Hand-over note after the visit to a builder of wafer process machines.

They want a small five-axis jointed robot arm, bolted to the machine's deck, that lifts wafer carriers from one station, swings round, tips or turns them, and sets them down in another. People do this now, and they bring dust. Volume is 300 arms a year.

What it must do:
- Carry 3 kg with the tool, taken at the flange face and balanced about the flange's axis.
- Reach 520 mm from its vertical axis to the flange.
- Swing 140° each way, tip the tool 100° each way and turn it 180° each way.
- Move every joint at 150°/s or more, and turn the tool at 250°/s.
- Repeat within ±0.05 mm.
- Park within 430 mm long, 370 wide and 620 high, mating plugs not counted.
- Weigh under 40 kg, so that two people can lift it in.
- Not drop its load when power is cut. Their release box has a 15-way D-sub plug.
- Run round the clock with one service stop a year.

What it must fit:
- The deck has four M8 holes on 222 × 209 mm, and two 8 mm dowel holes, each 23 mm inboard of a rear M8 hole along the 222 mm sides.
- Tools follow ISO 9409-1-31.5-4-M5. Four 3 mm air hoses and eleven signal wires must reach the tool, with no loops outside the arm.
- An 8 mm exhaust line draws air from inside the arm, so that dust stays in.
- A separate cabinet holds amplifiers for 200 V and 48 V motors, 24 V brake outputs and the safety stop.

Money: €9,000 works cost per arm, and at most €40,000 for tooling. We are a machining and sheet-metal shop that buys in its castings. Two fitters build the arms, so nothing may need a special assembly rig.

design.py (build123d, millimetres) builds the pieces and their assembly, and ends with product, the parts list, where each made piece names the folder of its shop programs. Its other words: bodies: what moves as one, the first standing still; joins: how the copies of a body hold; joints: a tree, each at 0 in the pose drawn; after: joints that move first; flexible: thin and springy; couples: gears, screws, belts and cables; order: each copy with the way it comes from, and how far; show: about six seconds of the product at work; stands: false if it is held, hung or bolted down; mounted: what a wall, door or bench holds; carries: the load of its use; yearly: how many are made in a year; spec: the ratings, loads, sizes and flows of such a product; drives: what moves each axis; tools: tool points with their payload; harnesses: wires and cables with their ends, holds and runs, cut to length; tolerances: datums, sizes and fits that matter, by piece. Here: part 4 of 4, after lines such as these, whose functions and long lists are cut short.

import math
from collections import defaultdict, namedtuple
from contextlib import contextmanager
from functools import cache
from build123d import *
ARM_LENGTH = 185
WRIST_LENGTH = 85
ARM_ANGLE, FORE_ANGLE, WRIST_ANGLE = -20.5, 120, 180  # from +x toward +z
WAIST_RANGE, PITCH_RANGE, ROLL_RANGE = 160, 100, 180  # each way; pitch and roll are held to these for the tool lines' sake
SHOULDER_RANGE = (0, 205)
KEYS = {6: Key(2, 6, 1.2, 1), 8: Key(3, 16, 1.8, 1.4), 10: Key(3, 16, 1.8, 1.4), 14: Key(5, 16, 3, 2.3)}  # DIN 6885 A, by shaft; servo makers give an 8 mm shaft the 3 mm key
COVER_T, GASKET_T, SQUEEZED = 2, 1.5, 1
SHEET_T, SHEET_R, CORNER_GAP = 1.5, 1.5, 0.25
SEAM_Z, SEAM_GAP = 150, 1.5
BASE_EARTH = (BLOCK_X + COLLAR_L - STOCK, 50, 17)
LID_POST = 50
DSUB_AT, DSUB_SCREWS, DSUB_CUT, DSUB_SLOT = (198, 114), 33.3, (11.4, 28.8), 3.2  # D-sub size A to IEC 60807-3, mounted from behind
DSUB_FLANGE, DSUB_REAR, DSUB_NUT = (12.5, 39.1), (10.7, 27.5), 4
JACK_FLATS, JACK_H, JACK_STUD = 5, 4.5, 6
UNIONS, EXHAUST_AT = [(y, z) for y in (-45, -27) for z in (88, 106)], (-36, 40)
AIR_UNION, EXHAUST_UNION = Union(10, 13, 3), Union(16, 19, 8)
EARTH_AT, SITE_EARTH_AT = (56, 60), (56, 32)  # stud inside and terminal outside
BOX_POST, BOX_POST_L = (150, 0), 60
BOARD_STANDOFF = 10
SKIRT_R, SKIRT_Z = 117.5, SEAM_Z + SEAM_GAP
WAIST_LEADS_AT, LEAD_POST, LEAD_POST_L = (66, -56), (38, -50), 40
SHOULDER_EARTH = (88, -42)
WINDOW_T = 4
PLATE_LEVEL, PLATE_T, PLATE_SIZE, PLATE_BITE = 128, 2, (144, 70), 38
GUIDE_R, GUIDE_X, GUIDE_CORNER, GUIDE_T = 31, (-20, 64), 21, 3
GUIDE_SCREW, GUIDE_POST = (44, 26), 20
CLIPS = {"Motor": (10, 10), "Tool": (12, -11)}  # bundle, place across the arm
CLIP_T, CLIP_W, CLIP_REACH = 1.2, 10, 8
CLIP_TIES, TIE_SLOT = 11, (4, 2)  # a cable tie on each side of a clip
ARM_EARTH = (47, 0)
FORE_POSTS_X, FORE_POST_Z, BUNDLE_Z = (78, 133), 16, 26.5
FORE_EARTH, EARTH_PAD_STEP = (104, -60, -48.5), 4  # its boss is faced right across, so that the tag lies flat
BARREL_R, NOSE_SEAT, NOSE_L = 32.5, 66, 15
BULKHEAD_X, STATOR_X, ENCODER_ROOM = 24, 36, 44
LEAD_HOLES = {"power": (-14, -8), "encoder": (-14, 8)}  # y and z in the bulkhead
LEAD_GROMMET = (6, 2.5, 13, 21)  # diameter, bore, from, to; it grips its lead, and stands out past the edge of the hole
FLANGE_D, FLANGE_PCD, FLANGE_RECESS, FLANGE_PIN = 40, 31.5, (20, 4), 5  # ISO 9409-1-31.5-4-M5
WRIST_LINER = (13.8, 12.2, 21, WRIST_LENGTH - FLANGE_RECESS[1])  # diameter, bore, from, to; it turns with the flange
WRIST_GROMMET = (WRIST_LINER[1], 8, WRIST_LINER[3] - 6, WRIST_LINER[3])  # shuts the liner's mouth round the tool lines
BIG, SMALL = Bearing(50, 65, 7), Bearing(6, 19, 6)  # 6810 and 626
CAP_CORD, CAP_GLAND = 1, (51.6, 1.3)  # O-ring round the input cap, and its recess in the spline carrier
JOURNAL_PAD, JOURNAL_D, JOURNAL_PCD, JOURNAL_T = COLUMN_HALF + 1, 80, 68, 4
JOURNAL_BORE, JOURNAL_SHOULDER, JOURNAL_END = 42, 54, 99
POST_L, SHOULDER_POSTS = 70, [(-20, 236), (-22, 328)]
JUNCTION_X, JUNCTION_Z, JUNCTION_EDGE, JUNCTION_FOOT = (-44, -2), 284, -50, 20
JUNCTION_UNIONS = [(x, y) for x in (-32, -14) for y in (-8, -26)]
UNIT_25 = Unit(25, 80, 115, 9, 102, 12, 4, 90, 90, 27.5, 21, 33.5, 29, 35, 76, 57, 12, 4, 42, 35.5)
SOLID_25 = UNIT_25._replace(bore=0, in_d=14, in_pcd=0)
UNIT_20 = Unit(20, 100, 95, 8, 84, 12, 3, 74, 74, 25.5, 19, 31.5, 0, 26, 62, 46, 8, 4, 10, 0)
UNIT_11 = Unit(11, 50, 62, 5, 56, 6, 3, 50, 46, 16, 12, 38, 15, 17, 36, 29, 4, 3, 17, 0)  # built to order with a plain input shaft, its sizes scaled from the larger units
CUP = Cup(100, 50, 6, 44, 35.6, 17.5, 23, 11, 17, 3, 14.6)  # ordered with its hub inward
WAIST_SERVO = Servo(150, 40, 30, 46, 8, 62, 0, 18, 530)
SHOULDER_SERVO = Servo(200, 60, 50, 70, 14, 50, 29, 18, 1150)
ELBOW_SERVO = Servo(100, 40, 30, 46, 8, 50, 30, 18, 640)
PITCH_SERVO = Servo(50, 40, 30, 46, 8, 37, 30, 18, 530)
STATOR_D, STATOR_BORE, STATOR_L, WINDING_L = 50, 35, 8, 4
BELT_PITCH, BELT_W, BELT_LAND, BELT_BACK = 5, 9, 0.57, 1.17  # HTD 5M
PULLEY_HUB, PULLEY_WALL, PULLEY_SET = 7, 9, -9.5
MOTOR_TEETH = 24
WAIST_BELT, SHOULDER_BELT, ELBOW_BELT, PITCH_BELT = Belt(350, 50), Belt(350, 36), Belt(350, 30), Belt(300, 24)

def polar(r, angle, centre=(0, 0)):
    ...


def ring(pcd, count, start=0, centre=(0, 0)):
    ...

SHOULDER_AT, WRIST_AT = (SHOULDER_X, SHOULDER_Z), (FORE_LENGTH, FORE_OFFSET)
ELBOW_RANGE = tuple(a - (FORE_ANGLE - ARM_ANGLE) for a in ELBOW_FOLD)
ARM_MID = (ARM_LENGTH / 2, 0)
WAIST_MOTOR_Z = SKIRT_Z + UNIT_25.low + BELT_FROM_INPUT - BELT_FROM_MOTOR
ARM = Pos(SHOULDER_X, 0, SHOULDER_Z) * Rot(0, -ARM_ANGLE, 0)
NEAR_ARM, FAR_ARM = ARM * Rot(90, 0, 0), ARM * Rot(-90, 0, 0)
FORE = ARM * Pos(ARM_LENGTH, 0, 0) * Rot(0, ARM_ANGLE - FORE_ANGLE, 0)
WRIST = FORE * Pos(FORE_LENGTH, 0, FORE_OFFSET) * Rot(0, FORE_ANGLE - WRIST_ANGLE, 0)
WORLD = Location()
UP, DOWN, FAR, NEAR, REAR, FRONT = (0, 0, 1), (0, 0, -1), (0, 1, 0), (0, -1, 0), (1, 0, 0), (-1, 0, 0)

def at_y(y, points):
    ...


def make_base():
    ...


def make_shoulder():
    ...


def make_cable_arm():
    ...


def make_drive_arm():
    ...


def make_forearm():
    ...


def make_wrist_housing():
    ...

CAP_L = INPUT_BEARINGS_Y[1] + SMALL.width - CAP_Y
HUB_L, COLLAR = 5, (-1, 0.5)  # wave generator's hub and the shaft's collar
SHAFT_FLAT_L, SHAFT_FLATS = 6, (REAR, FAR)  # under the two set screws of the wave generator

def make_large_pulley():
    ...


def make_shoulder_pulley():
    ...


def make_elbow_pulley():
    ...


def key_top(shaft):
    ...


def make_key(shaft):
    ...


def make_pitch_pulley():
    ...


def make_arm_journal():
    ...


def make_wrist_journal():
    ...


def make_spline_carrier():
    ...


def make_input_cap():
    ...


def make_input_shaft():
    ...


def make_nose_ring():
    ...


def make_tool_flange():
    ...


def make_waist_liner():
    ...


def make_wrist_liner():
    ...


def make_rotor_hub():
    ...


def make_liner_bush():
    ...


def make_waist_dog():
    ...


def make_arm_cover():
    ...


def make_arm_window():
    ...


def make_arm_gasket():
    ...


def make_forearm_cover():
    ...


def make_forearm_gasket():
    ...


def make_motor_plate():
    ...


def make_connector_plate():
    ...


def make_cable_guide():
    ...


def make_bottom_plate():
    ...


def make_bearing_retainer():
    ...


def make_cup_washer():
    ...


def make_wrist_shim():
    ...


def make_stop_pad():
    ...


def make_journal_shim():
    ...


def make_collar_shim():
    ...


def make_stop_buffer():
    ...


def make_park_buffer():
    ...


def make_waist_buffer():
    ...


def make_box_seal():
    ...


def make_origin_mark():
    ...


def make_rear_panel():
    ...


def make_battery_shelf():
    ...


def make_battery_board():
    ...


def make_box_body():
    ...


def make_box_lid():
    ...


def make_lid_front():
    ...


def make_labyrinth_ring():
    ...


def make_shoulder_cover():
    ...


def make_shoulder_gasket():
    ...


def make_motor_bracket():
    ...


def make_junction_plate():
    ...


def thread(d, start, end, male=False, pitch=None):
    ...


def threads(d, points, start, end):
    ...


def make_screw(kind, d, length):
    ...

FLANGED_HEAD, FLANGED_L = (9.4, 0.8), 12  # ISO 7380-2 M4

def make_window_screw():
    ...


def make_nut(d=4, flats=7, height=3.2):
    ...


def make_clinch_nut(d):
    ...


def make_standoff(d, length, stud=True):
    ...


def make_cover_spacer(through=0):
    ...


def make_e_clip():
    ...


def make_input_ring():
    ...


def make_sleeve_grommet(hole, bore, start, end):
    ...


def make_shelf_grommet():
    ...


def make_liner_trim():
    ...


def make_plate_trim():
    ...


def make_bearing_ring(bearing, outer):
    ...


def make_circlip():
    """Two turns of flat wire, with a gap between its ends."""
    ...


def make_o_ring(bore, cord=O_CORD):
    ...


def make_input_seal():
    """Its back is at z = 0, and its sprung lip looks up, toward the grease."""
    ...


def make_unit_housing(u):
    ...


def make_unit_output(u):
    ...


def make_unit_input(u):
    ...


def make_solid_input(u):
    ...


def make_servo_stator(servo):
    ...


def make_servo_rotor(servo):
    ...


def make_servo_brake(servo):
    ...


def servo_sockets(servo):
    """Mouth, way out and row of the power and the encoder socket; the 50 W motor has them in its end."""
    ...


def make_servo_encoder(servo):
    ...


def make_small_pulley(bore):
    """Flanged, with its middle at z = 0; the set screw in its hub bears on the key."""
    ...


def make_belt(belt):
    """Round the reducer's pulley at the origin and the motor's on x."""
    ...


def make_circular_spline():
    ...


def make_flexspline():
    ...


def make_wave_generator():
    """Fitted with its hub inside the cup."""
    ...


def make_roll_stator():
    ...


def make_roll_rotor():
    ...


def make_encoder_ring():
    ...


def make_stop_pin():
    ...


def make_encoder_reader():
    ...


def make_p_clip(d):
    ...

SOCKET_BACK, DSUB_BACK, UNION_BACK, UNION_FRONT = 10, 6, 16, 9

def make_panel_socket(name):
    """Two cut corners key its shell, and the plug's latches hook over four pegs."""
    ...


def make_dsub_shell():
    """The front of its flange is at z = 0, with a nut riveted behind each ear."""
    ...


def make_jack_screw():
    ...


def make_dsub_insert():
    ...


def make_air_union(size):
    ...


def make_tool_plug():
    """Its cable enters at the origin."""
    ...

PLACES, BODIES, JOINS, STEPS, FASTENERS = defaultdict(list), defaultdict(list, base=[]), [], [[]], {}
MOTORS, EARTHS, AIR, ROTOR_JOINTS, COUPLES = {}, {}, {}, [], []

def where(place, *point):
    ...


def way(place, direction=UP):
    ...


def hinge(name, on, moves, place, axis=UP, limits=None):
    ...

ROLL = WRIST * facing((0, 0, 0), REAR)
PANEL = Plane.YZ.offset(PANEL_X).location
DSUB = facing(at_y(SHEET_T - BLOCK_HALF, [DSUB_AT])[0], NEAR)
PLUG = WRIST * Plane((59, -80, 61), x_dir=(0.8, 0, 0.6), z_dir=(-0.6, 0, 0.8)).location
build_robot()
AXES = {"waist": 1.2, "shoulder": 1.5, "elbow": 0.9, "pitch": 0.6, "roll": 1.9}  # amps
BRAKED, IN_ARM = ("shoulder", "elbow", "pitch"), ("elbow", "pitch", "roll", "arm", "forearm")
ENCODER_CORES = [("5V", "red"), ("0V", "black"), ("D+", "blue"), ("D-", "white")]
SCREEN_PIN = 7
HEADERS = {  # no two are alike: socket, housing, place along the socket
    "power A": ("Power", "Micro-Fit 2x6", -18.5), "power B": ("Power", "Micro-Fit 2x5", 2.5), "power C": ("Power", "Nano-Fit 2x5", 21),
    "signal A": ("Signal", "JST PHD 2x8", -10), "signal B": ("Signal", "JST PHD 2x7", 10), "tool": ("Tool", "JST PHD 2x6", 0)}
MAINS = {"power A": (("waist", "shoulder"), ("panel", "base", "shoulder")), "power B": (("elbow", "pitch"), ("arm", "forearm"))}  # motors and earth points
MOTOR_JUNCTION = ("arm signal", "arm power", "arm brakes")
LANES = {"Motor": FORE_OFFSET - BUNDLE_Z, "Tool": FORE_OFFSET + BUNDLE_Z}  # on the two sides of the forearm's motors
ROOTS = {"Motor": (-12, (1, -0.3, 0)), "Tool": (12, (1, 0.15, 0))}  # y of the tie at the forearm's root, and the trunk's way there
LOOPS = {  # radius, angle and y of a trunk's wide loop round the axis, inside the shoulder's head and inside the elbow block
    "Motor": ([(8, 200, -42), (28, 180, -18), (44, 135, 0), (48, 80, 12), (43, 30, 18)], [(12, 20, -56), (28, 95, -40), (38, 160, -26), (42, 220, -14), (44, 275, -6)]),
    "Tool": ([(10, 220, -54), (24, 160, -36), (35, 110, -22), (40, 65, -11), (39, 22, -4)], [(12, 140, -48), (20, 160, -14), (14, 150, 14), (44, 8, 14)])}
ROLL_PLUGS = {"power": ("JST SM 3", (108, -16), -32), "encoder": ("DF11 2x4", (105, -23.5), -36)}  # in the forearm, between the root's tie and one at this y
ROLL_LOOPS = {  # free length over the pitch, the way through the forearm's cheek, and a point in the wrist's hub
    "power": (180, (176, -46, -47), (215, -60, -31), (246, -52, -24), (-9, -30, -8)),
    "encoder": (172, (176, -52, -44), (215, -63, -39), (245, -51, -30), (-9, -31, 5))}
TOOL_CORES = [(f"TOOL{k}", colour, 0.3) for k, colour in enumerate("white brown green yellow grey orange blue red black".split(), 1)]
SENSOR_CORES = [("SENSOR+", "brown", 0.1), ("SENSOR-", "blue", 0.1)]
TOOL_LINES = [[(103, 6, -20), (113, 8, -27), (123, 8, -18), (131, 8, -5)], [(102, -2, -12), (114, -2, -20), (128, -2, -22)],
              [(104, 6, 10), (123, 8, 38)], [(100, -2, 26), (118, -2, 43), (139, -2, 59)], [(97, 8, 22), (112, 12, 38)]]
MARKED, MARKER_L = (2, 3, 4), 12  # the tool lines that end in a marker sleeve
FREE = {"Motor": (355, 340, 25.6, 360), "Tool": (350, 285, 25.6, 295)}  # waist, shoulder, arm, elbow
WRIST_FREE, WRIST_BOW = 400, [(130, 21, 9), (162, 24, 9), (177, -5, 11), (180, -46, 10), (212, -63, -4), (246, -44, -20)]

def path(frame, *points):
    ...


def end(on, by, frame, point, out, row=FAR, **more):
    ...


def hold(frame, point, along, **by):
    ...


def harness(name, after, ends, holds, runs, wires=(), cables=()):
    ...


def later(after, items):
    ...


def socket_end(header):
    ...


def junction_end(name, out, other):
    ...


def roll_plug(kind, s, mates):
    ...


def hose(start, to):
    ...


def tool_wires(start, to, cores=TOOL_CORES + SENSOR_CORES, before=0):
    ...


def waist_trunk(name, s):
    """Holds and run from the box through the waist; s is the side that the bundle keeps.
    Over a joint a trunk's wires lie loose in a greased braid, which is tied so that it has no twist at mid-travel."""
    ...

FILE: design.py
def arm_trunk(name, s, middle):
    """Holds and runs from the junction to the root of the forearm: the trunk crosses shoulder and elbow along their axes, between a wide bend and a loop.
    It is plugged at the junction first, and its free tail hangs out of the shoulder's journal. Once the cable arm and the connector plate are on,
    the tail is laid over the plate, led in through the elbow's journal and plugged in the forearm."""
    d, across = CLIPS[name]
    height, (x, z) = PLATE_LEVEL + PLATE_T + CLIP_T + d / 2, SHOULDER_POSTS[1]
    holds = later("@connector plate", {
        "wrap in": hold(NEAR_ARM, (GUIDE_X[1] - 8, across, height), REAR), "wrap out": hold(NEAR_ARM, (ARM_LENGTH - GUIDE_X[1] + 8, across, height), REAR),
        **{tie: hold(NEAR_ARM, (ARM_MID[0] + x, across, height), REAR, tie="Connector plate-1") for tie, x in (("tie in", -CLIP_TIES), ("tie out", CLIP_TIES))},
        "root": hold(FORE, (FORE_POSTS_X[0], ROOTS[name][0], LANES[name]), ROOTS[name][1], tie=f"Tie post-{3 + (s < 0)}")})
    holds |= {"column": hold(WORLD, (x - 8.5, 7 + 9 * s, z), (0, -0.2, 1), tie="Tie post-2"),
              "clip": hold(NEAR_ARM, (ARM_MID[0], across, height), REAR, by=f"{name} clip-1", after=f"{name} clip-1")}
    bend = [(x, 7 * s, level) for x, level in (polar(PLATE_BITE, angle, (PLATE_BITE, JOURNAL_END)) for angle in (110, 145, 180))] + [(0, 7 * s, JOURNAL_PAD)]
    shoulder, elbow = path(NEAR_ARM, *bend), path(NEAR_ARM, *[(ARM_LENGTH - x, y, level) for x, y, level in bend])
    for points, frame, centre, loop in zip((shoulder, elbow), (WORLD, FORE), (SHOULDER_AT, (0, 0)), LOOPS[name]):
        points += [where(frame, *at_y(y, [polar(r, angle, centre)])[0]) for r, angle, y in loop]
    runs = [{"via": ["column", FREE[name][1], *shoulder[::-1], "wrap in"], "cover": "braid"},
            {"via": ["wrap in", FREE[name][2], "tie in", CLIP_TIES, "clip", CLIP_TIES, "tie out", FREE[name][2], "wrap out"], "cover": middle},
            {"via": ["wrap out", FREE[name][3], *elbow, "root"], "cover": "braid"}]
    return holds, runs


def motor_ends(*joints):
    return {f"{joint} {kind}": end(f"{joint.capitalize()} motor encoder-1", plug, MOTORS[joint][1], *socket, keyed="by the length of its branch")
            for joint in joints for kind, plug, socket in zip(("power", "encoder"), ("Micro-Fit 2x3", "JST PH 7"), servo_sockets(MOTORS[joint][0]))}


def encoder_cable(joint, start, to, before=(0, 0)):
    cores = [(f"{joint.upper()}_{net}", n, n, colour, 0.12) for n, (net, colour) in enumerate(ENCODER_CORES, 1)]
    cores.append(("SCREEN", len(cores) + 1 if start in HEADERS else SCREEN_PIN, SCREEN_PIN, "drain", 0))
    return {"kind": "4x0.08 twisted-pair screened robot cable", "d": 2.8, "from": start, "to": to,
            "cores": [[net, str(before[0] + a), str(before[1] + b), colour, amps] for net, a, b, colour, amps in cores]}


def motor_wiring():
    """Wires and cables of the base's motor loom and of the arm's."""
    wires, cables, used = defaultdict(list), defaultdict(list), defaultdict(int)

    def connect(net, start, over, to, *size, pin=0):
        if to.split()[0] in IN_ARM:
            used[over] += 1
            wires["arm"].append([net, f"{over}.{pin or used[over]}", to, *size])
            to = wires["arm"][-1][1]
        wires["base"].append([net, start, to, *size])

    wires["base"] += [[net, f"signal B.{11 + k}", f"alarm.{k + 1}", f"AWG26 PTFE {colour}", 0.02] for k, (net, colour) in enumerate((("+5V", "red"), ("GND", "black"), ("ALARM", "yellow")))]
    phases = {"roll": ("power C", 0, "arm brakes")}
    for header, (joints, _) in MAINS.items():
        phases |= {joint: (header, 4 * k, "arm power") for k, joint in enumerate(joints)}
    for k, (joint, amps) in enumerate(AXES.items()):
        encoder, (header, before, over), signal = f"{joint} encoder", phases[joint], f"signal {'AB'[k // 3]}"
        for n, phase in enumerate("UVW", 1):
            connect(f"{joint.upper()}_{phase}", f"{header}.{before + n}", over, f"{joint} power.{n}", "AWG24 PTFE flex black", amps)
        if header in MAINS:
            connect("PE", f"{header}.{before + 4}", over, f"{joint} power.4", "AWG24 PTFE flex green-yellow")
        taken = SCREEN_PIN * len(cables["arm"])
        connect(f"BAT{k + 1}", f"cells.{2 * k + 1}", "arm signal", f"{encoder}.5", "AWG28 PTFE flex brown", 0.001, pin=taken + 5)
        connect("GND", f"cells.{2 * k + 2}", "arm signal", f"{encoder}.6", "AWG28 PTFE flex black", 0.001, pin=taken + 6)
        cables["base"].append(encoder_cable(joint, signal, "arm signal" if joint in IN_ARM else encoder, (5 * (k % 3), taken)))
        if joint in IN_ARM:
            cables["arm"].append(encoder_cable(joint, "arm signal", encoder, (taken, 0)))
    for header, (_, points) in MAINS.items():
        for k, point in enumerate(points):
            connect("PE", f"{header}.{9 + k}", "arm power", f"{point} earth.1", "AWG18 PTFE flex green-yellow")
    for k, (joint, pole) in enumerate((joint, pole) for joint in BRAKED for pole in "+-"):
        net, feed = f"{joint.upper()}_BRAKE{pole}", f"power C.{4 + k}"
        connect(net, feed, "arm brakes", f"{joint} power.{5 + k % 2}", "AWG26 PTFE flex grey", 0.35)
        wires["base"].append([net, feed, f"release.{k + 1}", "AWG26 PTFE grey", 0.35])
    return {loom: (wires[loom], cables[loom]) for loom in wires}


def base_motor_harness():
    # the box's plugs and ties go on just before the panel, and each earth tag as its screw or nut does
    holds, runs = waist_trunk("Motor", 1)
    ends = {**{header: socket_end(header) for header in HEADERS if header != "tool"}, **motor_ends("waist", "shoulder"),
            **{name: junction_end(name, DOWN, "Arm motor") for name in MOTOR_JUNCTION},
            "release": end("Brake socket insert-1", "JST PH 6", DSUB, (0, 0, -DSUB_BACK), DOWN),
            "panel earth": end("Earth nut-1", "ring M4", PANEL, (*EARTH_AT, -3.2), FAR, DOWN),
            "base earth": end(EARTHS["base"], "ring M4", WORLD, BASE_EARTH, UP, REAR),
            "shoulder earth": end(EARTHS["shoulder"], "ring M4", WORLD, (*SHOULDER_EARTH, WAIST_MOTOR_Z), FRONT, UP),
            "alarm": {"board": "Battery board-1", "ref": "J1"}, "cells": {"board": "Battery board-1", "ref": "J2", "fitted_in_place": True}}
    holds |= {"floor": hold(WORLD, (LEAD_POST[0] + 7, LEAD_POST[1], 194), DOWN, tie="Lead post-1"), "to waist": hold(WORLD, (*WAIST_LEADS_AT, SEAM_Z), DOWN),
              "to shoulder": hold(WORLD, (-8, -44, 256), (-0.6, -1, -0.3))}
    runs += [["power A", 104, "box"], ["power B", 106, "box"], ["power C", 112, "box"], ["signal A", 85, "box"], ["signal B", 95, "box"], ["release", 148, [175, -30, 122], [152, 4, 100], "box"],
             ["panel earth", 115, [195, 52, 88], [160, 22, 92], "box"], ["base earth", 110, [138, 46, 70], [146, 26, 88], "box"],
             ["alarm", 162, [174, 47, 158], [160, 30, 115], "box"], ["cells", 160, [186, 48, 158], [164, 30, 115], "box"],
             {"via": ["column", 140, [-6, 0, 258], [0, -22, 250], [22, -44, 218], "floor", 52, "to waist"], "cover": "ties"}, ["floor", 45, "shoulder earth"],
             ["to waist", 70, [74, -50, 112], "waist power"], ["to waist", 85, [72, -54, 108], "waist encoder"],
             ["column", 80, [-7, 0, 262], [-2, -20, 266], "to shoulder"], ["to shoulder", 35, "shoulder power"], ["to shoulder", 42, "shoulder encoder"],
             *(["column", free, name] for name, free in zip(MOTOR_JUNCTION, (45, 43, 50)))]
    return harness("Base motor", "@rear panel", ends, holds, runs, *motor_wiring()["base"])


def arm_motor_harness():
    holds, runs = arm_trunk("Motor", 1, "grey sleeve")
    ends = {name: junction_end(name, UP, "Base motor") for name in MOTOR_JUNCTION} | later("@connector plate", {
        **motor_ends("elbow", "pitch"), **{f"roll {kind}": roll_plug(kind, -1, f"Roll {kind}.plug") for kind in ROLL_PLUGS},
        "forearm earth": end(EARTHS["forearm"], "ring M4", FORE, FORE_EARTH, (0.96, 0, 0.28), NEAR),
        "arm earth": end(EARTHS["arm"], "ring M4", NEAR_ARM, (*ARM_EARTH, PLATE_LEVEL + PLATE_T), REAR, UP)})
    ends["pitch encoder"]["exit"] = way(FORE, DOWN)  # an angled plug keeps the cable off the cover
    holds |= later("@connector plate", {"to elbow": hold(FORE, (74, -50, -48), FRONT), "middle": hold(FORE, (FORE_POSTS_X[1], -41, LANES["Motor"] + 1.5), (1, -0.35, -0.2), tie="Tie post-5")})
    runs += [*([name, free, "column"] for name, free in zip(MOTOR_JUNCTION, (45, 39, 50))), ["arm earth", 52, "tie in"],
             ["root", 68, *path(FORE, (96, -33, -46)), "to elbow"], ["to elbow", 58, *path(FORE, (54, -51, -32)), "elbow power"], ["to elbow", 69, *path(FORE, (62, -50, -45), (56, -53, -33), (63, -58, -20)), "elbow encoder"],
             {"via": ["root", 65, "middle"], "cover": "braid"}, ["middle", 61, *path(FORE, (155, -59, -28)), "pitch power"], ["middle", 38, *path(FORE, (154, -45, -40)), "pitch encoder"],
             ["root", 20, "roll power"], ["root", 25.8, "roll encoder"], ["middle", 60, *path(FORE, (146, -52, -44), (134, -61, -42)), "forearm earth"]]
    return harness("Arm motor", "@rear panel", ends, holds, runs, *motor_wiring()["arm"])


def roll_harnesses():
    """The leads of the roll's motor and encoder are held on both sides of the pitch joint: each in its grommet, and by a tie behind its plug."""
    units = {"power": end("Roll motor stator-1", "lead", WRIST, (STATOR_X - WINDING_L, *polar(20, 210)), FRONT, (0, *polar(1, 120)), pitch=1.1),
             "encoder": end("Roll encoder reader-1", "lead", WRIST, (BULKHEAD_X, *LEAD_HOLES["encoder"]), FRONT, UP, pitch=0.7)}
    phases = [[f"ROLL_{phase}", f"plug.{k}", f"unit.{k}", "AWG24 PTFE flex black", AXES["roll"]] for k, phase in enumerate("UVW", 1)]
    cable = encoder_cable("roll", "plug", "unit") | {"kind": "6x0.05 twisted-pair screened robot cable", "d": 2.6}
    cable["cores"] += [["BAT5", "5", "5", "brown", 0.001], ["GND", "6", "6", "green", 0.001]]
    for k, (kind, free, cover, lead) in enumerate((("power", (19.5, 17), {"cover": "sleeve"}, {"wires": phases}), ("encoder", (28, 7), {}, {"cables": [cable]})), 1):
        y, z = LEAD_HOLES[kind]
        ends = {"unit": units[kind], "plug": {**roll_plug(kind, 1, f"Arm motor.roll {kind}"), "fitted_in_place": True, "after": "@connector plate"}}
        holds = {"grommet": hold(WRIST, (sum(LEAD_GROMMET[2:]) / 2, y, z), REAR, by=f"Lead grommet-{k}"),
                 "post": hold(FORE, (FORE_POSTS_X[1], ROLL_PLUGS[kind][2], LANES["Motor"] + 3), (1, 0.1 - 0.2 * k, -0.05), tie="Tie post-5", after="@connector plate")}
        length, *outside, inside = ROLL_LOOPS[kind]
        runs = [["plug", free[0], "post"], {"via": ["post", length, *path(FORE, *outside), *path(WRIST, inside), "grommet"], **cover}, ["grommet", free[1], "unit"]]
        yield harness(f"Roll {kind}", units[kind]["on"], ends, holds, runs, **lead)


def base_tool_harness():
    holds, runs = waist_trunk("Tool", -1)
    ends = {"tool": socket_end("tool"), "arm tool": junction_end("arm tool", DOWN, "Arm tool")}
    runs += [["tool", 105, "box"], ["column", 65, [-23, -36, 260], "arm tool"]]
    for k, (rear, upper) in enumerate(zip(UNIONS, JUNCTION_UNIONS)):
        ends[f"air {k + 1}"] = end(AIR["panel"][k], "fitting", PANEL, (*rear, SHEET_T - UNION_BACK), DOWN)
        ends[f"junction {k + 1}"] = end(AIR["junction"][k], "fitting", WORLD, (*upper, JUNCTION_Z - UNION_BACK), DOWN)
        runs += [[f"air {k + 1}", (85, 90, 71, 80)[k], "box"], ["column", (39, 44, 32, 38)[k], f"junction {k + 1}"]]
    return harness("Base tool", "@rear panel", ends, holds, runs, tool_wires("tool", "arm tool"), [hose(f"air {k + 1}", f"junction {k + 1}") for k in range(len(UNIONS))])


def arm_tool_harness():
    """The braid ends at the forearm's root. From there to the flange the hoses and wires lie singly, greased, in a slack bow,
    and each twists by itself: 450 degrees a metre at the roll's limits, and 700 with the pitch at its limit too, where a 3 mm hose bears 600."""
    holds, runs = arm_trunk("Tool", -1, "white conduit 9")
    holds |= later("@connector plate", {"wrist": hold(WRIST, (WRIST_LINER[3] - 3, 0, 0), REAR, by="Wrist grommet-1"), "fan": hold(WRIST, (WRIST_LENGTH + 4, 0, 0), REAR)})
    ends = {"arm tool": junction_end("arm tool", UP, "Base tool"), "plug": end("Tool plug-1", "DF11 2x5", PLUG, (0, 0, 0), DOWN, REAR, drawn="Tool plug-1", fitted_in_place=True)}
    runs += [["arm tool", 65, "column"], ["root", WRIST_FREE, *path(FORE, *WRIST_BOW), *path(WRIST, (0, -12, 0), (22, 0, 0)), "wrist"],
             {"via": ["wrist", 11.1, "fan"], "cover": "sleeve"}, {"via": ["fan", 125, *path(WRIST, (95, -14, 3), (79, -38, 12), (69, -62, 32)), "plug"], "cover": "grey sleeve"}]
    for k, (points, free) in enumerate(zip(TOOL_LINES, (54, 38, 43, 72, 49)), 1):
        line, inward = f"line {k}", (Vector(points[-2]) - Vector(points[-1])).normalized()
        ends[line] = {"by": "open", "body": "flange", "at": where(WRIST, *points[-1]), "out": way(WRIST, inward), "after": "@connector plate"}
        if k in MARKED:
            holds[f"marker {k}"] = hold(WRIST, Vector(points[-1]) + inward * MARKER_L, inward, after="@connector plate")
            runs.append({"via": [f"marker {k}", MARKER_L, line], "cover": "white shrink"})
        runs.append({"via": ["fan", free, *path(WRIST, *points[:-1]), f"marker {k}" if k in MARKED else line], **({"cover": "sleeve"} if k == 5 else {})})
    for k, (union, point, free) in enumerate(zip(AIR["junction"], JUNCTION_UNIONS, (37, 47, 42, 50)), 1):
        ends[f"junction {k}"] = end(union, "fitting", WORLD, (*point, JUNCTION_Z + UNION_FRONT), UP)
        runs.append([f"junction {k}", free, "column"])
    wires = tool_wires("arm tool", "plug", TOOL_CORES) + tool_wires("arm tool", "line 5", SENSOR_CORES, len(TOOL_CORES))
    return harness("Arm tool", "@rear panel", ends, holds, runs, wires, [hose(f"junction {k + 1}", f"line {k + 1}") for k in range(len(UNIONS))])


HARNESSES = [base_motor_harness(), base_tool_harness(), arm_motor_harness(), arm_tool_harness(), *roll_harnesses()]

# ---- The product
PAINT = "#c9c2b3 paint"


def made(material, finish, *names, **more):
    return {name: {"folder": name.lower().replace(" ", "_"), "material": material, "finish": finish, **more} for name in names}


def bought(name, material, finish, grams, **more):
    return {"bought": name, "material": material, "finish": finish, "grams": grams, **more}


def unit_pieces(label, u, torque, grams):
    kind, shaft = ("hollow unit", f"bore {u.bore}") if u.bore else ("unit", f"solid keyed input shaft {u.in_d}")
    name = f"strain wave reducer, sealed {kind} {u.size} with crossed roller bearing and piloted output, {u.ratio} to 1, {torque} N m, {shaft}"
    return {f"{label} housing": bought(name, "alloy steel", "grey steel", grams[0]),
            f"{label} output": bought(name, "bearing steel", "bright steel", grams[1], threads=threads(u.out_bolt, ring(u.out_pcd, u.out_bolts), u.out, u.out - 6)),
            f"{label} input": bought(name, "alloy steel", "bright steel", grams[2], threads=threads(3, ring(u.in_pcd, 6 * bool(u.in_pcd)), -u.low, 4.5 - u.low))}


def servo_pieces(joint, servo):
    name = f"AC servo motor {servo.watts} W 200 V 3000 rpm (6000 at most), {servo.frame} frame, keyed shaft, absolute encoder" + ", 24 V spring brake" * bool(servo.brake)
    parts = [("stator", "laminated silicon steel", "black paint", 5), ("rotor", "steel", "bright steel", 2), ("encoder", "PBT-GF30", "dark red plastic", 1)] + [("brake", "steel", "grey steel", 4)] * bool(servo.brake)
    return {f"{joint.capitalize()} motor {part}": bought(name, material, finish, round(servo.grams * share / sum(p[3] for p in parts))) for part, material, finish, share in parts}


def standoff(d, length, grams, stud=True):
    name = f"male-female hexagon standoff M{d} x {length} + {2 * d}" if stud else f"female-female hexagon standoff M{d} x {length}"
    return bought(name + ", steel", "steel", "zinc steel", grams, threads=[thread(d, (0, 0, 0), (0, 0, -2 * d if stud else 2 * d), stud), thread(d, (0, 0, length), (0, 0, length - 2 * d))])


def small_pulley(bore, grams):
    return bought(f"timing pulley HTD 5M, {MOTOR_TEETH} teeth, 9 mm belt, bore {bore} with keyway", "aluminium 6061", "aluminium", grams,
                  threads=[thread(4, (key_top(bore), 0, PULLEY_SET), (bore / 2 + PULLEY_WALL, 0, PULLEY_SET))])


def union_pieces(union, nut, size, grams):
    return {union: bought(f"push-in bulkhead union, {size.tube} mm tube, M{size.thread} x 1, 10 bar", "brass", "nickel", grams[0], threads=[thread(size.thread, (0, 0, 0), (0, 0, -UNION_BACK), True, 1)]),
            nut: bought(f"panel nut M{size.thread} x 1, {size.flats} across flats", "brass", "nickel", grams[1], threads=[thread(size.thread, (0, 0, 0), (0, 0, 3), pitch=1)])}


def drive(joint, rated, peak, speed, brake):
    return {"joint": joint, "by": [f"{joint.capitalize()} motor stator-1", f"{joint.capitalize()} motor rotor-1"], "rated": rated, "peak": peak, "speed": speed, "brake": brake}


CUP_SET = "strain wave reducer, cup set of size 14 with its hub inward, 100 to 1, 7.8 N m"
ROLL_MOTOR, ROLL_ENCODER = "frameless torque motor 50 x 8, bore 26, 0.25 N m, 48 V, flex leads", "magnetic encoder ring and reader 24, bore 17, absolute 18 bit, battery-backed 16 bit turn counter"
THIN_BEARING, DSUB_SOCKET = "thin section bearing 50 x 65 x 7, radial, sealed (6810-2RS)", "D-sub socket, 15 ways, 2 A, JST PH header behind"
SMALL_BEARING = "deep groove ball bearing 6 x 19 x 6, sealed (626-2RS)"


def placed(name, piece):
    return [place * piece for place in PLACES[name]]


if __name__ == "__main__":
    assembly = Compound(children=[
        *placed("Base", make_base()),  # Base
        *placed("Labyrinth ring", make_labyrinth_ring()),  # Labyrinth ring
        *placed("Shoulder", make_shoulder()),  # Shoulder
        *placed("Stop pin", make_stop_pin()),  # Stop pin
        *placed("Stop buffer", make_stop_buffer()),  # Stop buffer
        *placed("Park buffer", make_park_buffer()),  # Park buffer
        *placed("Waist dog", make_waist_dog()),  # Waist dog
        *placed("Waist buffer", make_waist_buffer()),  # Waist buffer
        *placed("Journal shim", make_journal_shim()),  # Journal shim
        *placed("Lead post", make_standoff(4, LEAD_POST_L)),  # Lead post
        *placed("Arm journal", make_arm_journal()),  # Arm journal
        *placed("O-ring 90", make_o_ring(90)),  # O-ring 90
        *placed("Size 25 reducer housing", make_unit_housing(UNIT_25)),  # Size 25 reducer housing
        *placed("Size 25 reducer output", make_unit_output(UNIT_25)),  # Size 25 reducer output
        *placed("Size 25 reducer input", make_unit_input(UNIT_25)),  # Size 25 reducer input
        *placed("Large pulley", make_large_pulley()),  # Large pulley
        *placed("Shoulder reducer housing", make_unit_housing(SOLID_25)),  # Shoulder reducer housing
        *placed("Shoulder reducer output", make_unit_output(SOLID_25)),  # Shoulder reducer output
        *placed("Shoulder reducer input", make_solid_input(SOLID_25)),  # Shoulder reducer input
        *placed("Shoulder pulley", make_shoulder_pulley()),  # Shoulder pulley
        *placed("Motor plate", make_motor_plate()),  # Motor plate
        *placed("Waist motor stator", make_servo_stator(WAIST_SERVO)),  # Waist motor stator
        *placed("Waist motor rotor", make_servo_rotor(WAIST_SERVO)),  # Waist motor rotor
        *placed("Waist motor encoder", make_servo_encoder(WAIST_SERVO)),  # Waist motor encoder
        *placed("Pulley bore 8", make_small_pulley(8)),  # Pulley bore 8
        *placed("Waist belt", make_belt(WAIST_BELT)),  # Waist belt
        *placed("Motor bracket", make_motor_bracket()),  # Motor bracket
        *placed("Junction plate", make_junction_plate()),  # Junction plate
        *placed("Shoulder motor stator", make_servo_stator(SHOULDER_SERVO)),  # Shoulder motor stator
        *placed("Shoulder motor rotor", make_servo_rotor(SHOULDER_SERVO)),  # Shoulder motor rotor
        *placed("Shoulder motor encoder", make_servo_encoder(SHOULDER_SERVO)),  # Shoulder motor encoder
        *placed("Shoulder motor brake", make_servo_brake(SHOULDER_SERVO)),  # Shoulder motor brake
        *placed("Pulley bore 14", make_small_pulley(14)),  # Pulley bore 14
        *placed("Tie post", make_standoff(4, POST_L)),  # Tie post
        *placed("Shoulder belt", make_belt(SHOULDER_BELT)),  # Shoulder belt
        *placed("Waist liner", make_waist_liner()),  # Waist liner
        *placed("Liner trim", make_liner_trim()),  # Liner trim
        *placed("Box body", make_box_body()),  # Box body
        *placed("Clinch nut M4", make_clinch_nut(4)),  # Clinch nut M4
        *placed("Clinch nut M3", make_clinch_nut(3)),  # Clinch nut M3
        *placed("Brake socket shell", make_dsub_shell()),  # Brake socket shell
        *placed("Brake socket insert", make_dsub_insert()),  # Brake socket insert
        *placed("Jack screw", make_jack_screw()),  # Jack screw
        *placed("Box seal", make_box_seal()),  # Box seal
        *placed("Collar shim", make_collar_shim()),  # Collar shim
        *placed("Box post", make_standoff(4, BOX_POST_L, False)),  # Box post
        *placed("Rear panel", make_rear_panel()),  # Rear panel
        *placed("Power socket", make_panel_socket("Power")),  # Power socket
        *placed("Signal socket", make_panel_socket("Signal")),  # Signal socket
        *placed("Tool socket", make_panel_socket("Tool")),  # Tool socket
        *placed("Air union", make_air_union(AIR_UNION)),  # Air union
        *placed("Union nut", make_nut(*AIR_UNION[:2], 3)),  # Union nut
        *placed("Exhaust union", make_air_union(EXHAUST_UNION)),  # Exhaust union
        *placed("Exhaust nut", make_nut(*EXHAUST_UNION[:2], 3)),  # Exhaust nut
        *placed("Earth nut", make_nut()),  # Earth nut
        *placed("Battery shelf", make_battery_shelf()),  # Battery shelf
        *placed("Shelf grommet", make_shelf_grommet()),  # Shelf grommet
        *placed("Board post", make_standoff(3, BOARD_STANDOFF)),  # Board post
        *placed("Lid post", make_standoff(4, LID_POST)),  # Lid post
        *placed("Battery board", make_battery_board()),  # Battery board
        *placed("Box lid", make_box_lid()),  # Box lid
        *placed("Lid front", make_lid_front()),  # Lid front
        *placed("Shoulder gasket", make_shoulder_gasket()),  # Shoulder gasket
        *placed("Cover spacer", make_cover_spacer()),  # Cover spacer
        *placed("Hook sleeve", make_cover_spacer(COVER_T)),  # Hook sleeve
        *placed("Window sleeve", make_cover_spacer(WINDOW_T)),  # Window sleeve
        *placed("Window screw", make_window_screw()),  # Window screw
        *placed("Shoulder cover", make_shoulder_cover()),  # Shoulder cover
        *placed("Bottom plate", make_bottom_plate()),  # Bottom plate
        *placed("Drive arm", make_drive_arm()),  # Drive arm

        *placed("Forearm", make_forearm()),  # Forearm
        *placed("Stop pad", make_stop_pad()),  # Stop pad
        *placed("Wrist housing", make_wrist_housing()),  # Wrist housing
        *placed("Wrist liner", make_wrist_liner()),  # Wrist liner
        *placed("Roll encoder reader", make_encoder_reader()),  # Roll encoder reader
        *placed("Roll motor stator", make_roll_stator()),  # Roll motor stator
        *placed("Size 11 reducer housing", make_unit_housing(UNIT_11)),  # Size 11 reducer housing
        *placed("Size 11 reducer output", make_unit_output(UNIT_11)),  # Size 11 reducer output
        *placed("Size 11 reducer input", make_unit_input(UNIT_11)),  # Size 11 reducer input
        *placed("Roll motor rotor", make_roll_rotor()),  # Roll motor rotor
        *placed("Roll encoder ring", make_encoder_ring()),  # Roll encoder ring
        *placed("Nose ring", make_nose_ring()),  # Nose ring
        *placed("Tool flange", make_tool_flange()),  # Tool flange
        *placed("Liner bush", make_liner_bush()),  # Liner bush
        *placed("Wrist grommet", make_sleeve_grommet(*WRIST_GROMMET)),  # Wrist grommet
        *placed("Lead grommet", make_sleeve_grommet(*LEAD_GROMMET)),  # Lead grommet
        *placed("Rotor hub", make_rotor_hub()),  # Rotor hub
        *placed("Bearing 6810 outer ring", make_bearing_ring(BIG, True)),  # Bearing 6810 outer ring
        *placed("Bearing 6810 inner ring", make_bearing_ring(BIG, False)),  # Bearing 6810 inner ring
        *placed("Wrist shim", make_wrist_shim()),  # Wrist shim
        *placed("Wrist journal", make_wrist_journal()),  # Wrist journal
        *placed("Spline carrier", make_spline_carrier()),  # Spline carrier
        *placed("Pitch flexspline", make_flexspline()),  # Pitch flexspline
        *placed("Cup washer", make_cup_washer()),  # Cup washer
        *placed("Pitch circular spline", make_circular_spline()),  # Pitch circular spline
        *placed("Input cap", make_input_cap()),  # Input cap
        *placed("Input seal", make_input_seal()),  # Input seal
        *placed("O-ring 50", make_o_ring(CUP.d, CAP_CORD)),  # O-ring 50
        *placed("Bearing 626 outer ring", make_bearing_ring(SMALL, True)),  # Bearing 626 outer ring
        *placed("Bearing 626 inner ring", make_bearing_ring(SMALL, False)),  # Bearing 626 inner ring
        *placed("Input shaft", make_input_shaft()),  # Input shaft
        *placed("Pitch wave generator", make_wave_generator()),  # Pitch wave generator
        *placed("E-clip", make_e_clip()),  # E-clip
        *placed("Input ring", make_input_ring()),  # Input ring
        *placed("Pitch pulley", make_pitch_pulley()),  # Pitch pulley
        *placed("Key 2x6", make_key(6)),  # Key 2x6
        *placed("Key 3x16", make_key(8)),  # Key 3x16
        *placed("Key 5x16", make_key(14)),  # Key 5x16
        *placed("O-ring 74", make_o_ring(74)),  # O-ring 74
        *placed("Size 20 reducer housing", make_unit_housing(UNIT_20)),  # Size 20 reducer housing
        *placed("Size 20 reducer output", make_unit_output(UNIT_20)),  # Size 20 reducer output
        *placed("Size 20 reducer input", make_solid_input(UNIT_20)),  # Size 20 reducer input
        *placed("Elbow pulley", make_elbow_pulley()),  # Elbow pulley
        *placed("Elbow motor stator", make_servo_stator(ELBOW_SERVO)),  # Elbow motor stator
        *placed("Elbow motor rotor", make_servo_rotor(ELBOW_SERVO)),  # Elbow motor rotor
        *placed("Elbow motor encoder", make_servo_encoder(ELBOW_SERVO)),  # Elbow motor encoder
        *placed("Elbow motor brake", make_servo_brake(ELBOW_SERVO)),  # Elbow motor brake
        *placed("Elbow belt", make_belt(ELBOW_BELT)),  # Elbow belt
        *placed("Pitch motor stator", make_servo_stator(PITCH_SERVO)),  # Pitch motor stator
        *placed("Pitch motor rotor", make_servo_rotor(PITCH_SERVO)),  # Pitch motor rotor
        *placed("Pitch motor encoder", make_servo_encoder(PITCH_SERVO)),  # Pitch motor encoder
        *placed("Pitch motor brake", make_servo_brake(PITCH_SERVO)),  # Pitch motor brake
        *placed("Pitch belt", make_belt(PITCH_BELT)),  # Pitch belt
        *placed("Forearm gasket", make_forearm_gasket()),  # Forearm gasket
        *placed("Forearm cover", make_forearm_cover()),  # Forearm cover
        *placed("Cable arm", make_cable_arm()),  # Cable arm
        *placed("Bearing retainer", make_bearing_retainer()),  # Bearing retainer
        *placed("Circlip", make_circlip()),  # Circlip
        *placed("Connector plate", make_connector_plate()),  # Connector plate
        *placed("Plate trim", make_plate_trim()),  # Plate trim
        *placed("Guide post", make_standoff(3, GUIDE_POST)),  # Guide post
        *placed("Motor clip", make_p_clip(CLIPS["Motor"][0])),  # Motor clip
        *placed("Tool clip", make_p_clip(CLIPS["Tool"][0])),  # Tool clip
        *placed("Tool plug", make_tool_plug()),  # Tool plug
        *placed("Cable guide", make_cable_guide()),  # Cable guide
        *placed("Arm gasket", make_arm_gasket()),  # Arm gasket
        *placed("Arm window", make_arm_window()),  # Arm window
        *placed("Arm cover", make_arm_cover()),  # Arm cover
        *placed("Origin mark", make_origin_mark()),  # Origin mark
        *placed("Set screw M5x6", make_screw("Set", 5, 6)),  # Set screw M5x6
        *placed("Countersunk screw M4x12", make_screw("Countersunk", 4, 12)),  # Countersunk screw M4x12
        *placed("Cap screw M3x10", make_screw("Cap", 3, 10)),  # Cap screw M3x10
        *placed("Cap screw M4x16", make_screw("Cap", 4, 16)),  # Cap screw M4x16
        *placed("Cap screw M4x10", make_screw("Cap", 4, 10)),  # Cap screw M4x10
        *placed("Set screw M4x6", make_screw("Set", 4, 6)),  # Set screw M4x6
        *placed("Cap screw M4x12", make_screw("Cap", 4, 12)),  # Cap screw M4x12
        *placed("Cap screw M4x25", make_screw("Cap", 4, 25)),  # Cap screw M4x25
        *placed("Button screw M4x6", make_screw("Button", 4, 6)),  # Button screw M4x6
        *placed("Button screw M3x6", make_screw("Button", 3, 6)),  # Button screw M3x6
        *placed("Button screw M4x8", make_screw("Button", 4, 8)),  # Button screw M4x8
        *placed("Button screw M3x8", make_screw("Button", 3, 8)),  # Button screw M3x8
        *placed("Button screw M4x12", make_screw("Button", 4, 12)),  # Button screw M4x12
        *placed("Button screw M4x10", make_screw("Button", 4, 10)),  # Button screw M4x10
        *placed("Cap screw M3x16", make_screw("Cap", 3, 16)),  # Cap screw M3x16
        *placed("Cap screw M3x8", make_screw("Cap", 3, 8)),  # Cap screw M3x8
        *placed("Cap screw M2x6", make_screw("Cap", 2, 6)),  # Cap screw M2x6
        *placed("Cap screw M8x45", make_screw("Cap", 8, 45)),  # Cap screw M8x45
        *placed("Set screw M3x10", make_screw("Set", 3, 10)),  # Set screw M3x10
        *placed("Set screw M3x4", make_screw("Set", 3, 4)),  # Set screw M3x4
        *placed("Countersunk screw M3x8", make_screw("Countersunk", 3, 8)),  # Countersunk screw M3x8
    ])

product = {
    "name": "Five-axis wafer-handling robot arm",
    "yearly": 300,
    "pieces": {
        **made("aluminium A356", PAINT, "Base", "Shoulder", "Drive arm", "Forearm", "Wrist housing"),  # castings come from the foundry in temper T6
        **made("aluminium A356", PAINT, "Cable arm", inside="black paint"),
        **made("aluminium 5052-H32", PAINT, "Arm cover", "Forearm cover", "Shoulder cover"),
        **made("aluminium 5052-H32", "black anodised aluminium", "Origin mark", "Labyrinth ring"),
        **made("PC", "clear", "Arm window"),  # a clear cover guards the cable bay
        **made("foam", "#b9b4a8 foam", "Arm gasket", "Forearm gasket", "Shoulder gasket"),  # closed-cell EPDM sponge
        **made("rubber NBR", "black rubber", "Stop pad"),
        **made("rubber NBR", "black rubber", "Stop buffer", "Park buffer", "Waist buffer"),  # 90 Shore A
        **made("foam", "black foam", "Box seal"),
        **made("acetal (POM)", "white plastic", "Cable guide", "Liner bush"),
        **made("steel DC01", PAINT, "Box body", "Box lid", "Lid front", "Rear panel", "Battery shelf"),
        **made("steel DC01", "#a8823f zinc steel", "Connector plate"),
        **made("steel DC01", "zinc steel", "Bottom plate", "Junction plate"),
        **made("mild steel S235", "zinc steel", "Motor plate", "Motor bracket", "Bearing retainer", "Waist dog"),
        **made("aluminium 6061-T6", "anodised aluminium", "Large pulley", "Shoulder pulley", "Elbow pulley", "Pitch pulley"),
        **made("aluminium 6061-T6", "aluminium", "Input cap", "Waist liner", "Rotor hub"),
        **made("steel C45", "blackened steel", "Arm journal", "Wrist journal", "Spline carrier", "Input shaft", "Cup washer"),
        **made("stainless steel 303", "stainless steel", "Tool flange", "Wrist liner"),
        **made("aluminium 6061-T6", "#9a8078 anodised aluminium", "Nose ring"),
        **made("stainless steel 304", "stainless steel", "Wrist shim", "Journal shim", "Collar shim"),
        **made("FR4", "green", "Battery board"),
        **unit_pieces("Size 25 reducer", UNIT_25, 63, (1428, 420, 200)), **unit_pieces("Shoulder reducer", SOLID_25, 63, (1563, 420, 65)),
        **unit_pieces("Size 20 reducer", UNIT_20, 40, (1036, 276, 32)), **unit_pieces("Size 11 reducer", UNIT_11, 3.5, (290, 55, 19)),
        **{name: piece for joint, (servo, _) in MOTORS.items() for name, piece in servo_pieces(joint, servo).items()},
        "Pitch circular spline": bought(CUP_SET, "cast iron", "grey steel", 45),
        "Pitch flexspline": bought(CUP_SET, "alloy steel", "bright steel", 18, flexible=True),
        "Pitch wave generator": bought(CUP_SET, "bearing steel", "bright steel", 27, threads=[thread(3, *[(x * d / 2, y * d / 2, -HUB_L / 2) for d in (SMALL.bore, CUP.hub)]) for x, y, _ in SHAFT_FLATS]),
        "Roll motor stator": bought(ROLL_MOTOR, "laminated silicon steel", "copper", 60),
        "Roll motor rotor": bought(ROLL_MOTOR, "steel ring with neodymium magnets", "nickel", 22),
        "Roll encoder reader": bought(ROLL_ENCODER, "FR4", "green", 4),
        "Roll encoder ring": bought(ROLL_ENCODER, "steel", "dark grey steel", 9),
        **{f"{joint} belt": bought(f"timing belt round-tooth 5 mm, 9 wide, endless, {belt.length} long, {belt.length // BELT_PITCH} teeth", "rubber", "black rubber", round(0.035 * belt.length), flexible=True)
           for joint, belt in (("Waist", WAIST_BELT), ("Shoulder", SHOULDER_BELT), ("Elbow", ELBOW_BELT), ("Pitch", PITCH_BELT))},
        "Pulley bore 8": small_pulley(8, 40), "Pulley bore 14": small_pulley(14, 39),
        **{f"Key {k.width}x{k.length}": bought(f"parallel key DIN6885 A {k.width} x {k.width} x {k.length}, steel C45", "steel C45", "bright steel", grams) for k, grams in zip(KEYS.values(), (0.2, 1.1, 1.1, 2.9))},
        "Input ring": bought("shim ring DIN 988 6 x 12 x 0.5", "steel", "bright steel", 0.3),
        "Bearing 6810 outer ring": bought(THIN_BEARING, "bearing steel", "ground steel", 31),
        "Bearing 6810 inner ring": bought(THIN_BEARING, "bearing steel", "ground steel", 21),
        "Bearing 626 outer ring": bought(SMALL_BEARING, "bearing steel", "ground steel", 6),
        "Bearing 626 inner ring": bought(SMALL_BEARING, "bearing steel", "ground steel", 2),
        "Input seal": bought("rotary shaft seal 6 x 16 x 4, type A, nbr", "rubber NBR", "black rubber", 1.5, flexible=True),
        "Circlip": bought("spiral shaft circlip 50 x 2, two turns, no lugs, for groove 47 x 2.15", "spring steel", "blackened spring steel", 12.5, flexible=True),
        "O-ring 90": {"bought": "ORING 90x1.5"}, "O-ring 74": {"bought": "ORING 74x1.5"}, "O-ring 50": {"bought": "ORING 50x1"},
        "Stop pin": bought("hardened dowel pin 12 m6 x 40, steel, ISO 8734", "hardened steel, 60 HRC", "ground steel", 35),
        "E-clip": {"bought": "DIN6799 4", "flexible": True}, "Earth nut": {"bought": "ISO4032 M4"},
        "Clinch nut M3": {"bought": "CLINCH M3"}, "Clinch nut M4": {"bought": "CLINCH M4"},
        "Tie post": standoff(4, POST_L, 23), "Lead post": standoff(4, LEAD_POST_L, 13), "Box post": standoff(4, BOX_POST_L, 18, False),
        "Lid post": standoff(4, LID_POST, 17), "Guide post": standoff(3, GUIDE_POST, 4), "Board post": standoff(3, BOARD_STANDOFF, 2),
        "Cover spacer": bought("spacer washer 4.2 x 6 x 1, stainless", "stainless steel", "stainless steel", 0.1),
        "Hook sleeve": bought("spacer sleeve 4.2 x 6 x 3, stainless", "stainless steel", "stainless steel", 0.3),
        "Window sleeve": bought("spacer sleeve 4.2 x 6 x 5, stainless", "stainless steel", "stainless steel", 0.6),
        "Window screw": bought("flanged button head screw M4 x 12, ISO 7380-2, stainless", "stainless steel", "stainless steel", 1.7, threads=[thread(4, (0, 0, 0), (0, 0, -FLANGED_L), True)]),
        "Wrist grommet": bought("sleeve grommet 12 x 8, 6 long, nitrile rubber", "rubber", "black rubber", 0.5, flexible=True),
        "Lead grommet": bought("sleeve grommet 6 x 2.5, 8 long, nitrile rubber", "rubber", "black rubber", 0.2, flexible=True),
        "Shelf grommet": bought("rubber grommet for a 35 mm hole, 35 x 28, 1.5 mm panel", "rubber", "black rubber", 5, flexible=True),
        "Liner trim": bought("rubber edge strip for 1 mm sheet, cut 82 long", "rubber", "black rubber", 0.6, flexible=True),
        "Plate trim": bought("rubber edge strip for 2 mm sheet, cut 66 long", "rubber", "black rubber", 0.6, flexible=True),
        **{f"{name} clip": bought(f"nylon P-clip {d} mm, 10 wide, M4, natural", "pa6", "white plastic", 1, flexible=True) for name, (d, _) in CLIPS.items()},
        "Power socket": bought("keyed latching panel connector, metal shell 62, 32 ways, 250 V 5 A, earth first, two Micro-Fit headers and a Nano-Fit behind", "zinc alloy", "nickel", 60),
        "Signal socket": bought("keyed latching panel connector, metal shell 46, 30 ways, 50 V 2 A, two JST PHD headers behind, their screen pins on the shell", "zinc alloy", "nickel", 45),
        "Tool socket": bought("keyed latching panel connector, metal shell 30, 12 ways, 50 V 2 A, JST PHD header behind", "zinc alloy", "nickel", 30),
        "Brake socket shell": bought(DSUB_SOCKET, "steel", "nickel", 6, threads=threads(3, ring(DSUB_SCREWS, 2, 90), 0, -DSUB_NUT)),
        "Brake socket insert": bought(DSUB_SOCKET, "PBT-GF30", "black plastic", 4),
        "Jack screw": bought("D-sub jack screw M3, 5 across flats, 4.5 + 6", "brass", "nickel", 1, threads=[thread(3, (0, 0, 0), (0, 0, -JACK_STUD), True), thread(3, (0, 0, JACK_H), (0, 0, 1))]),
        **union_pieces("Air union", "Union nut", AIR_UNION, (14, 2)), **union_pieces("Exhaust union", "Exhaust nut", EXHAUST_UNION, (32, 3)),
        "Tool plug": bought("latching cable plug with removable crimp contacts, 10 ways, 50 V 1 A", "PBT-GF30", "#756a66 plastic", 12),
        **FASTENERS,
    },
    "tolerances": {"Input shaft": {"features": [
        {"at": [-SMALL.bore / 2, 0, CAP_L / 2], "size": "h5", "ra": 0.4},  # ground seat of the 626 bearings and the lip seal
        {"at": [-SMALL.bore / 2, 0, -CUP.width / 2], "size": "h8", "ra": 1.6},  # turned end in the wave generator's hub
    ]}},
    "bodies": BODIES,
    "joins": JOINS,
    "joints": [
        hinge("waist", "base", "turret", Pos(0, 0, SKIRT_Z), UP, (-WAIST_RANGE, WAIST_RANGE)),
        hinge("shoulder", "turret", "upper arm", ARM, NEAR, SHOULDER_RANGE),
        {**hinge("elbow", "upper arm", "forearm", FORE, NEAR, ELBOW_RANGE), "after": {"shoulder": 110}},  # parked, the base is in the forearm's way
        {**hinge("pitch", "forearm", "wrist", WRIST, NEAR, [s * PITCH_RANGE - WRIST_ANGLE + FORE_ANGLE for s in (-1, 1)]),
         "after": {"elbow": -50}},  # parked, the shoulder and the upper arm are in the tool lines' way
        {**hinge("roll", "wrist", "flange", ROLL * Pos(0, 0, NOSE_SEAT), UP, (-ROLL_RANGE, ROLL_RANGE)), "after": {"elbow": -50}},
        *ROTOR_JOINTS,
    ],
    "couples": COUPLES,
    # What each can give without end is (motor x belt x 0.97 - the reducer's drag with its seals) x ratio x 0.9, in N m, up to the reducer's own rating:
    #   waist (0.477 x 50/24, drag 0.5, 80) 33; shoulder (0.637 x 36/24, 0.15, 80) 56; elbow (0.318 x 30/24, 0.1, 100) 26;
    #   pitch (0.159, 0.04, 100) 10; roll (0.25 with no belt, 0.07, 50) 8
    "drives": [drive("waist", 25, 74, 150, False), drive("shoulder", 50, 137, 150, True), drive("elbow", 25, 75, 180, True), drive("pitch", 7.8, 28, 180, True), drive("roll", 3.2, 8.3, 250, False)],
    "tools": [{"on": "Tool flange-1", "at": where(ROLL, 0, 0, WRIST_LENGTH), "payload_kg": 3}],
    "carries": [{"on": ["Tool flange-1"], "newtons": 30}],
    "harnesses": HARNESSES,
    "order": STEPS[0],
    "show": [
        {"move": {"shoulder": 85, "elbow": -45, "pitch": -40}, "seconds": 1.2},
        {"move": {"waist": -70, "shoulder": 165, "elbow": -80, "pitch": -85}, "seconds": 1.2},
        {"move": {"shoulder": 105, "elbow": -45, "pitch": -60}, "seconds": 0.8},
        {"move": {"waist": 95, "roll": 180}, "seconds": 1.6},
        {"move": {"shoulder": 160, "elbow": -70, "pitch": 0}, "seconds": 1},
        {"move": {"waist": 0, "shoulder": 85, "elbow": -45, "roll": 0}, "seconds": 1.2},
        {"move": {"shoulder": 0, "elbow": 0}, "seconds": 1},
    ],
    "stands": False,
    "mounted": ["Base-1"],
    "spec": {"grams": 33000, "mates": [["Tool flange-1", f"PCD {FLANGE_PCD}"]]},
}
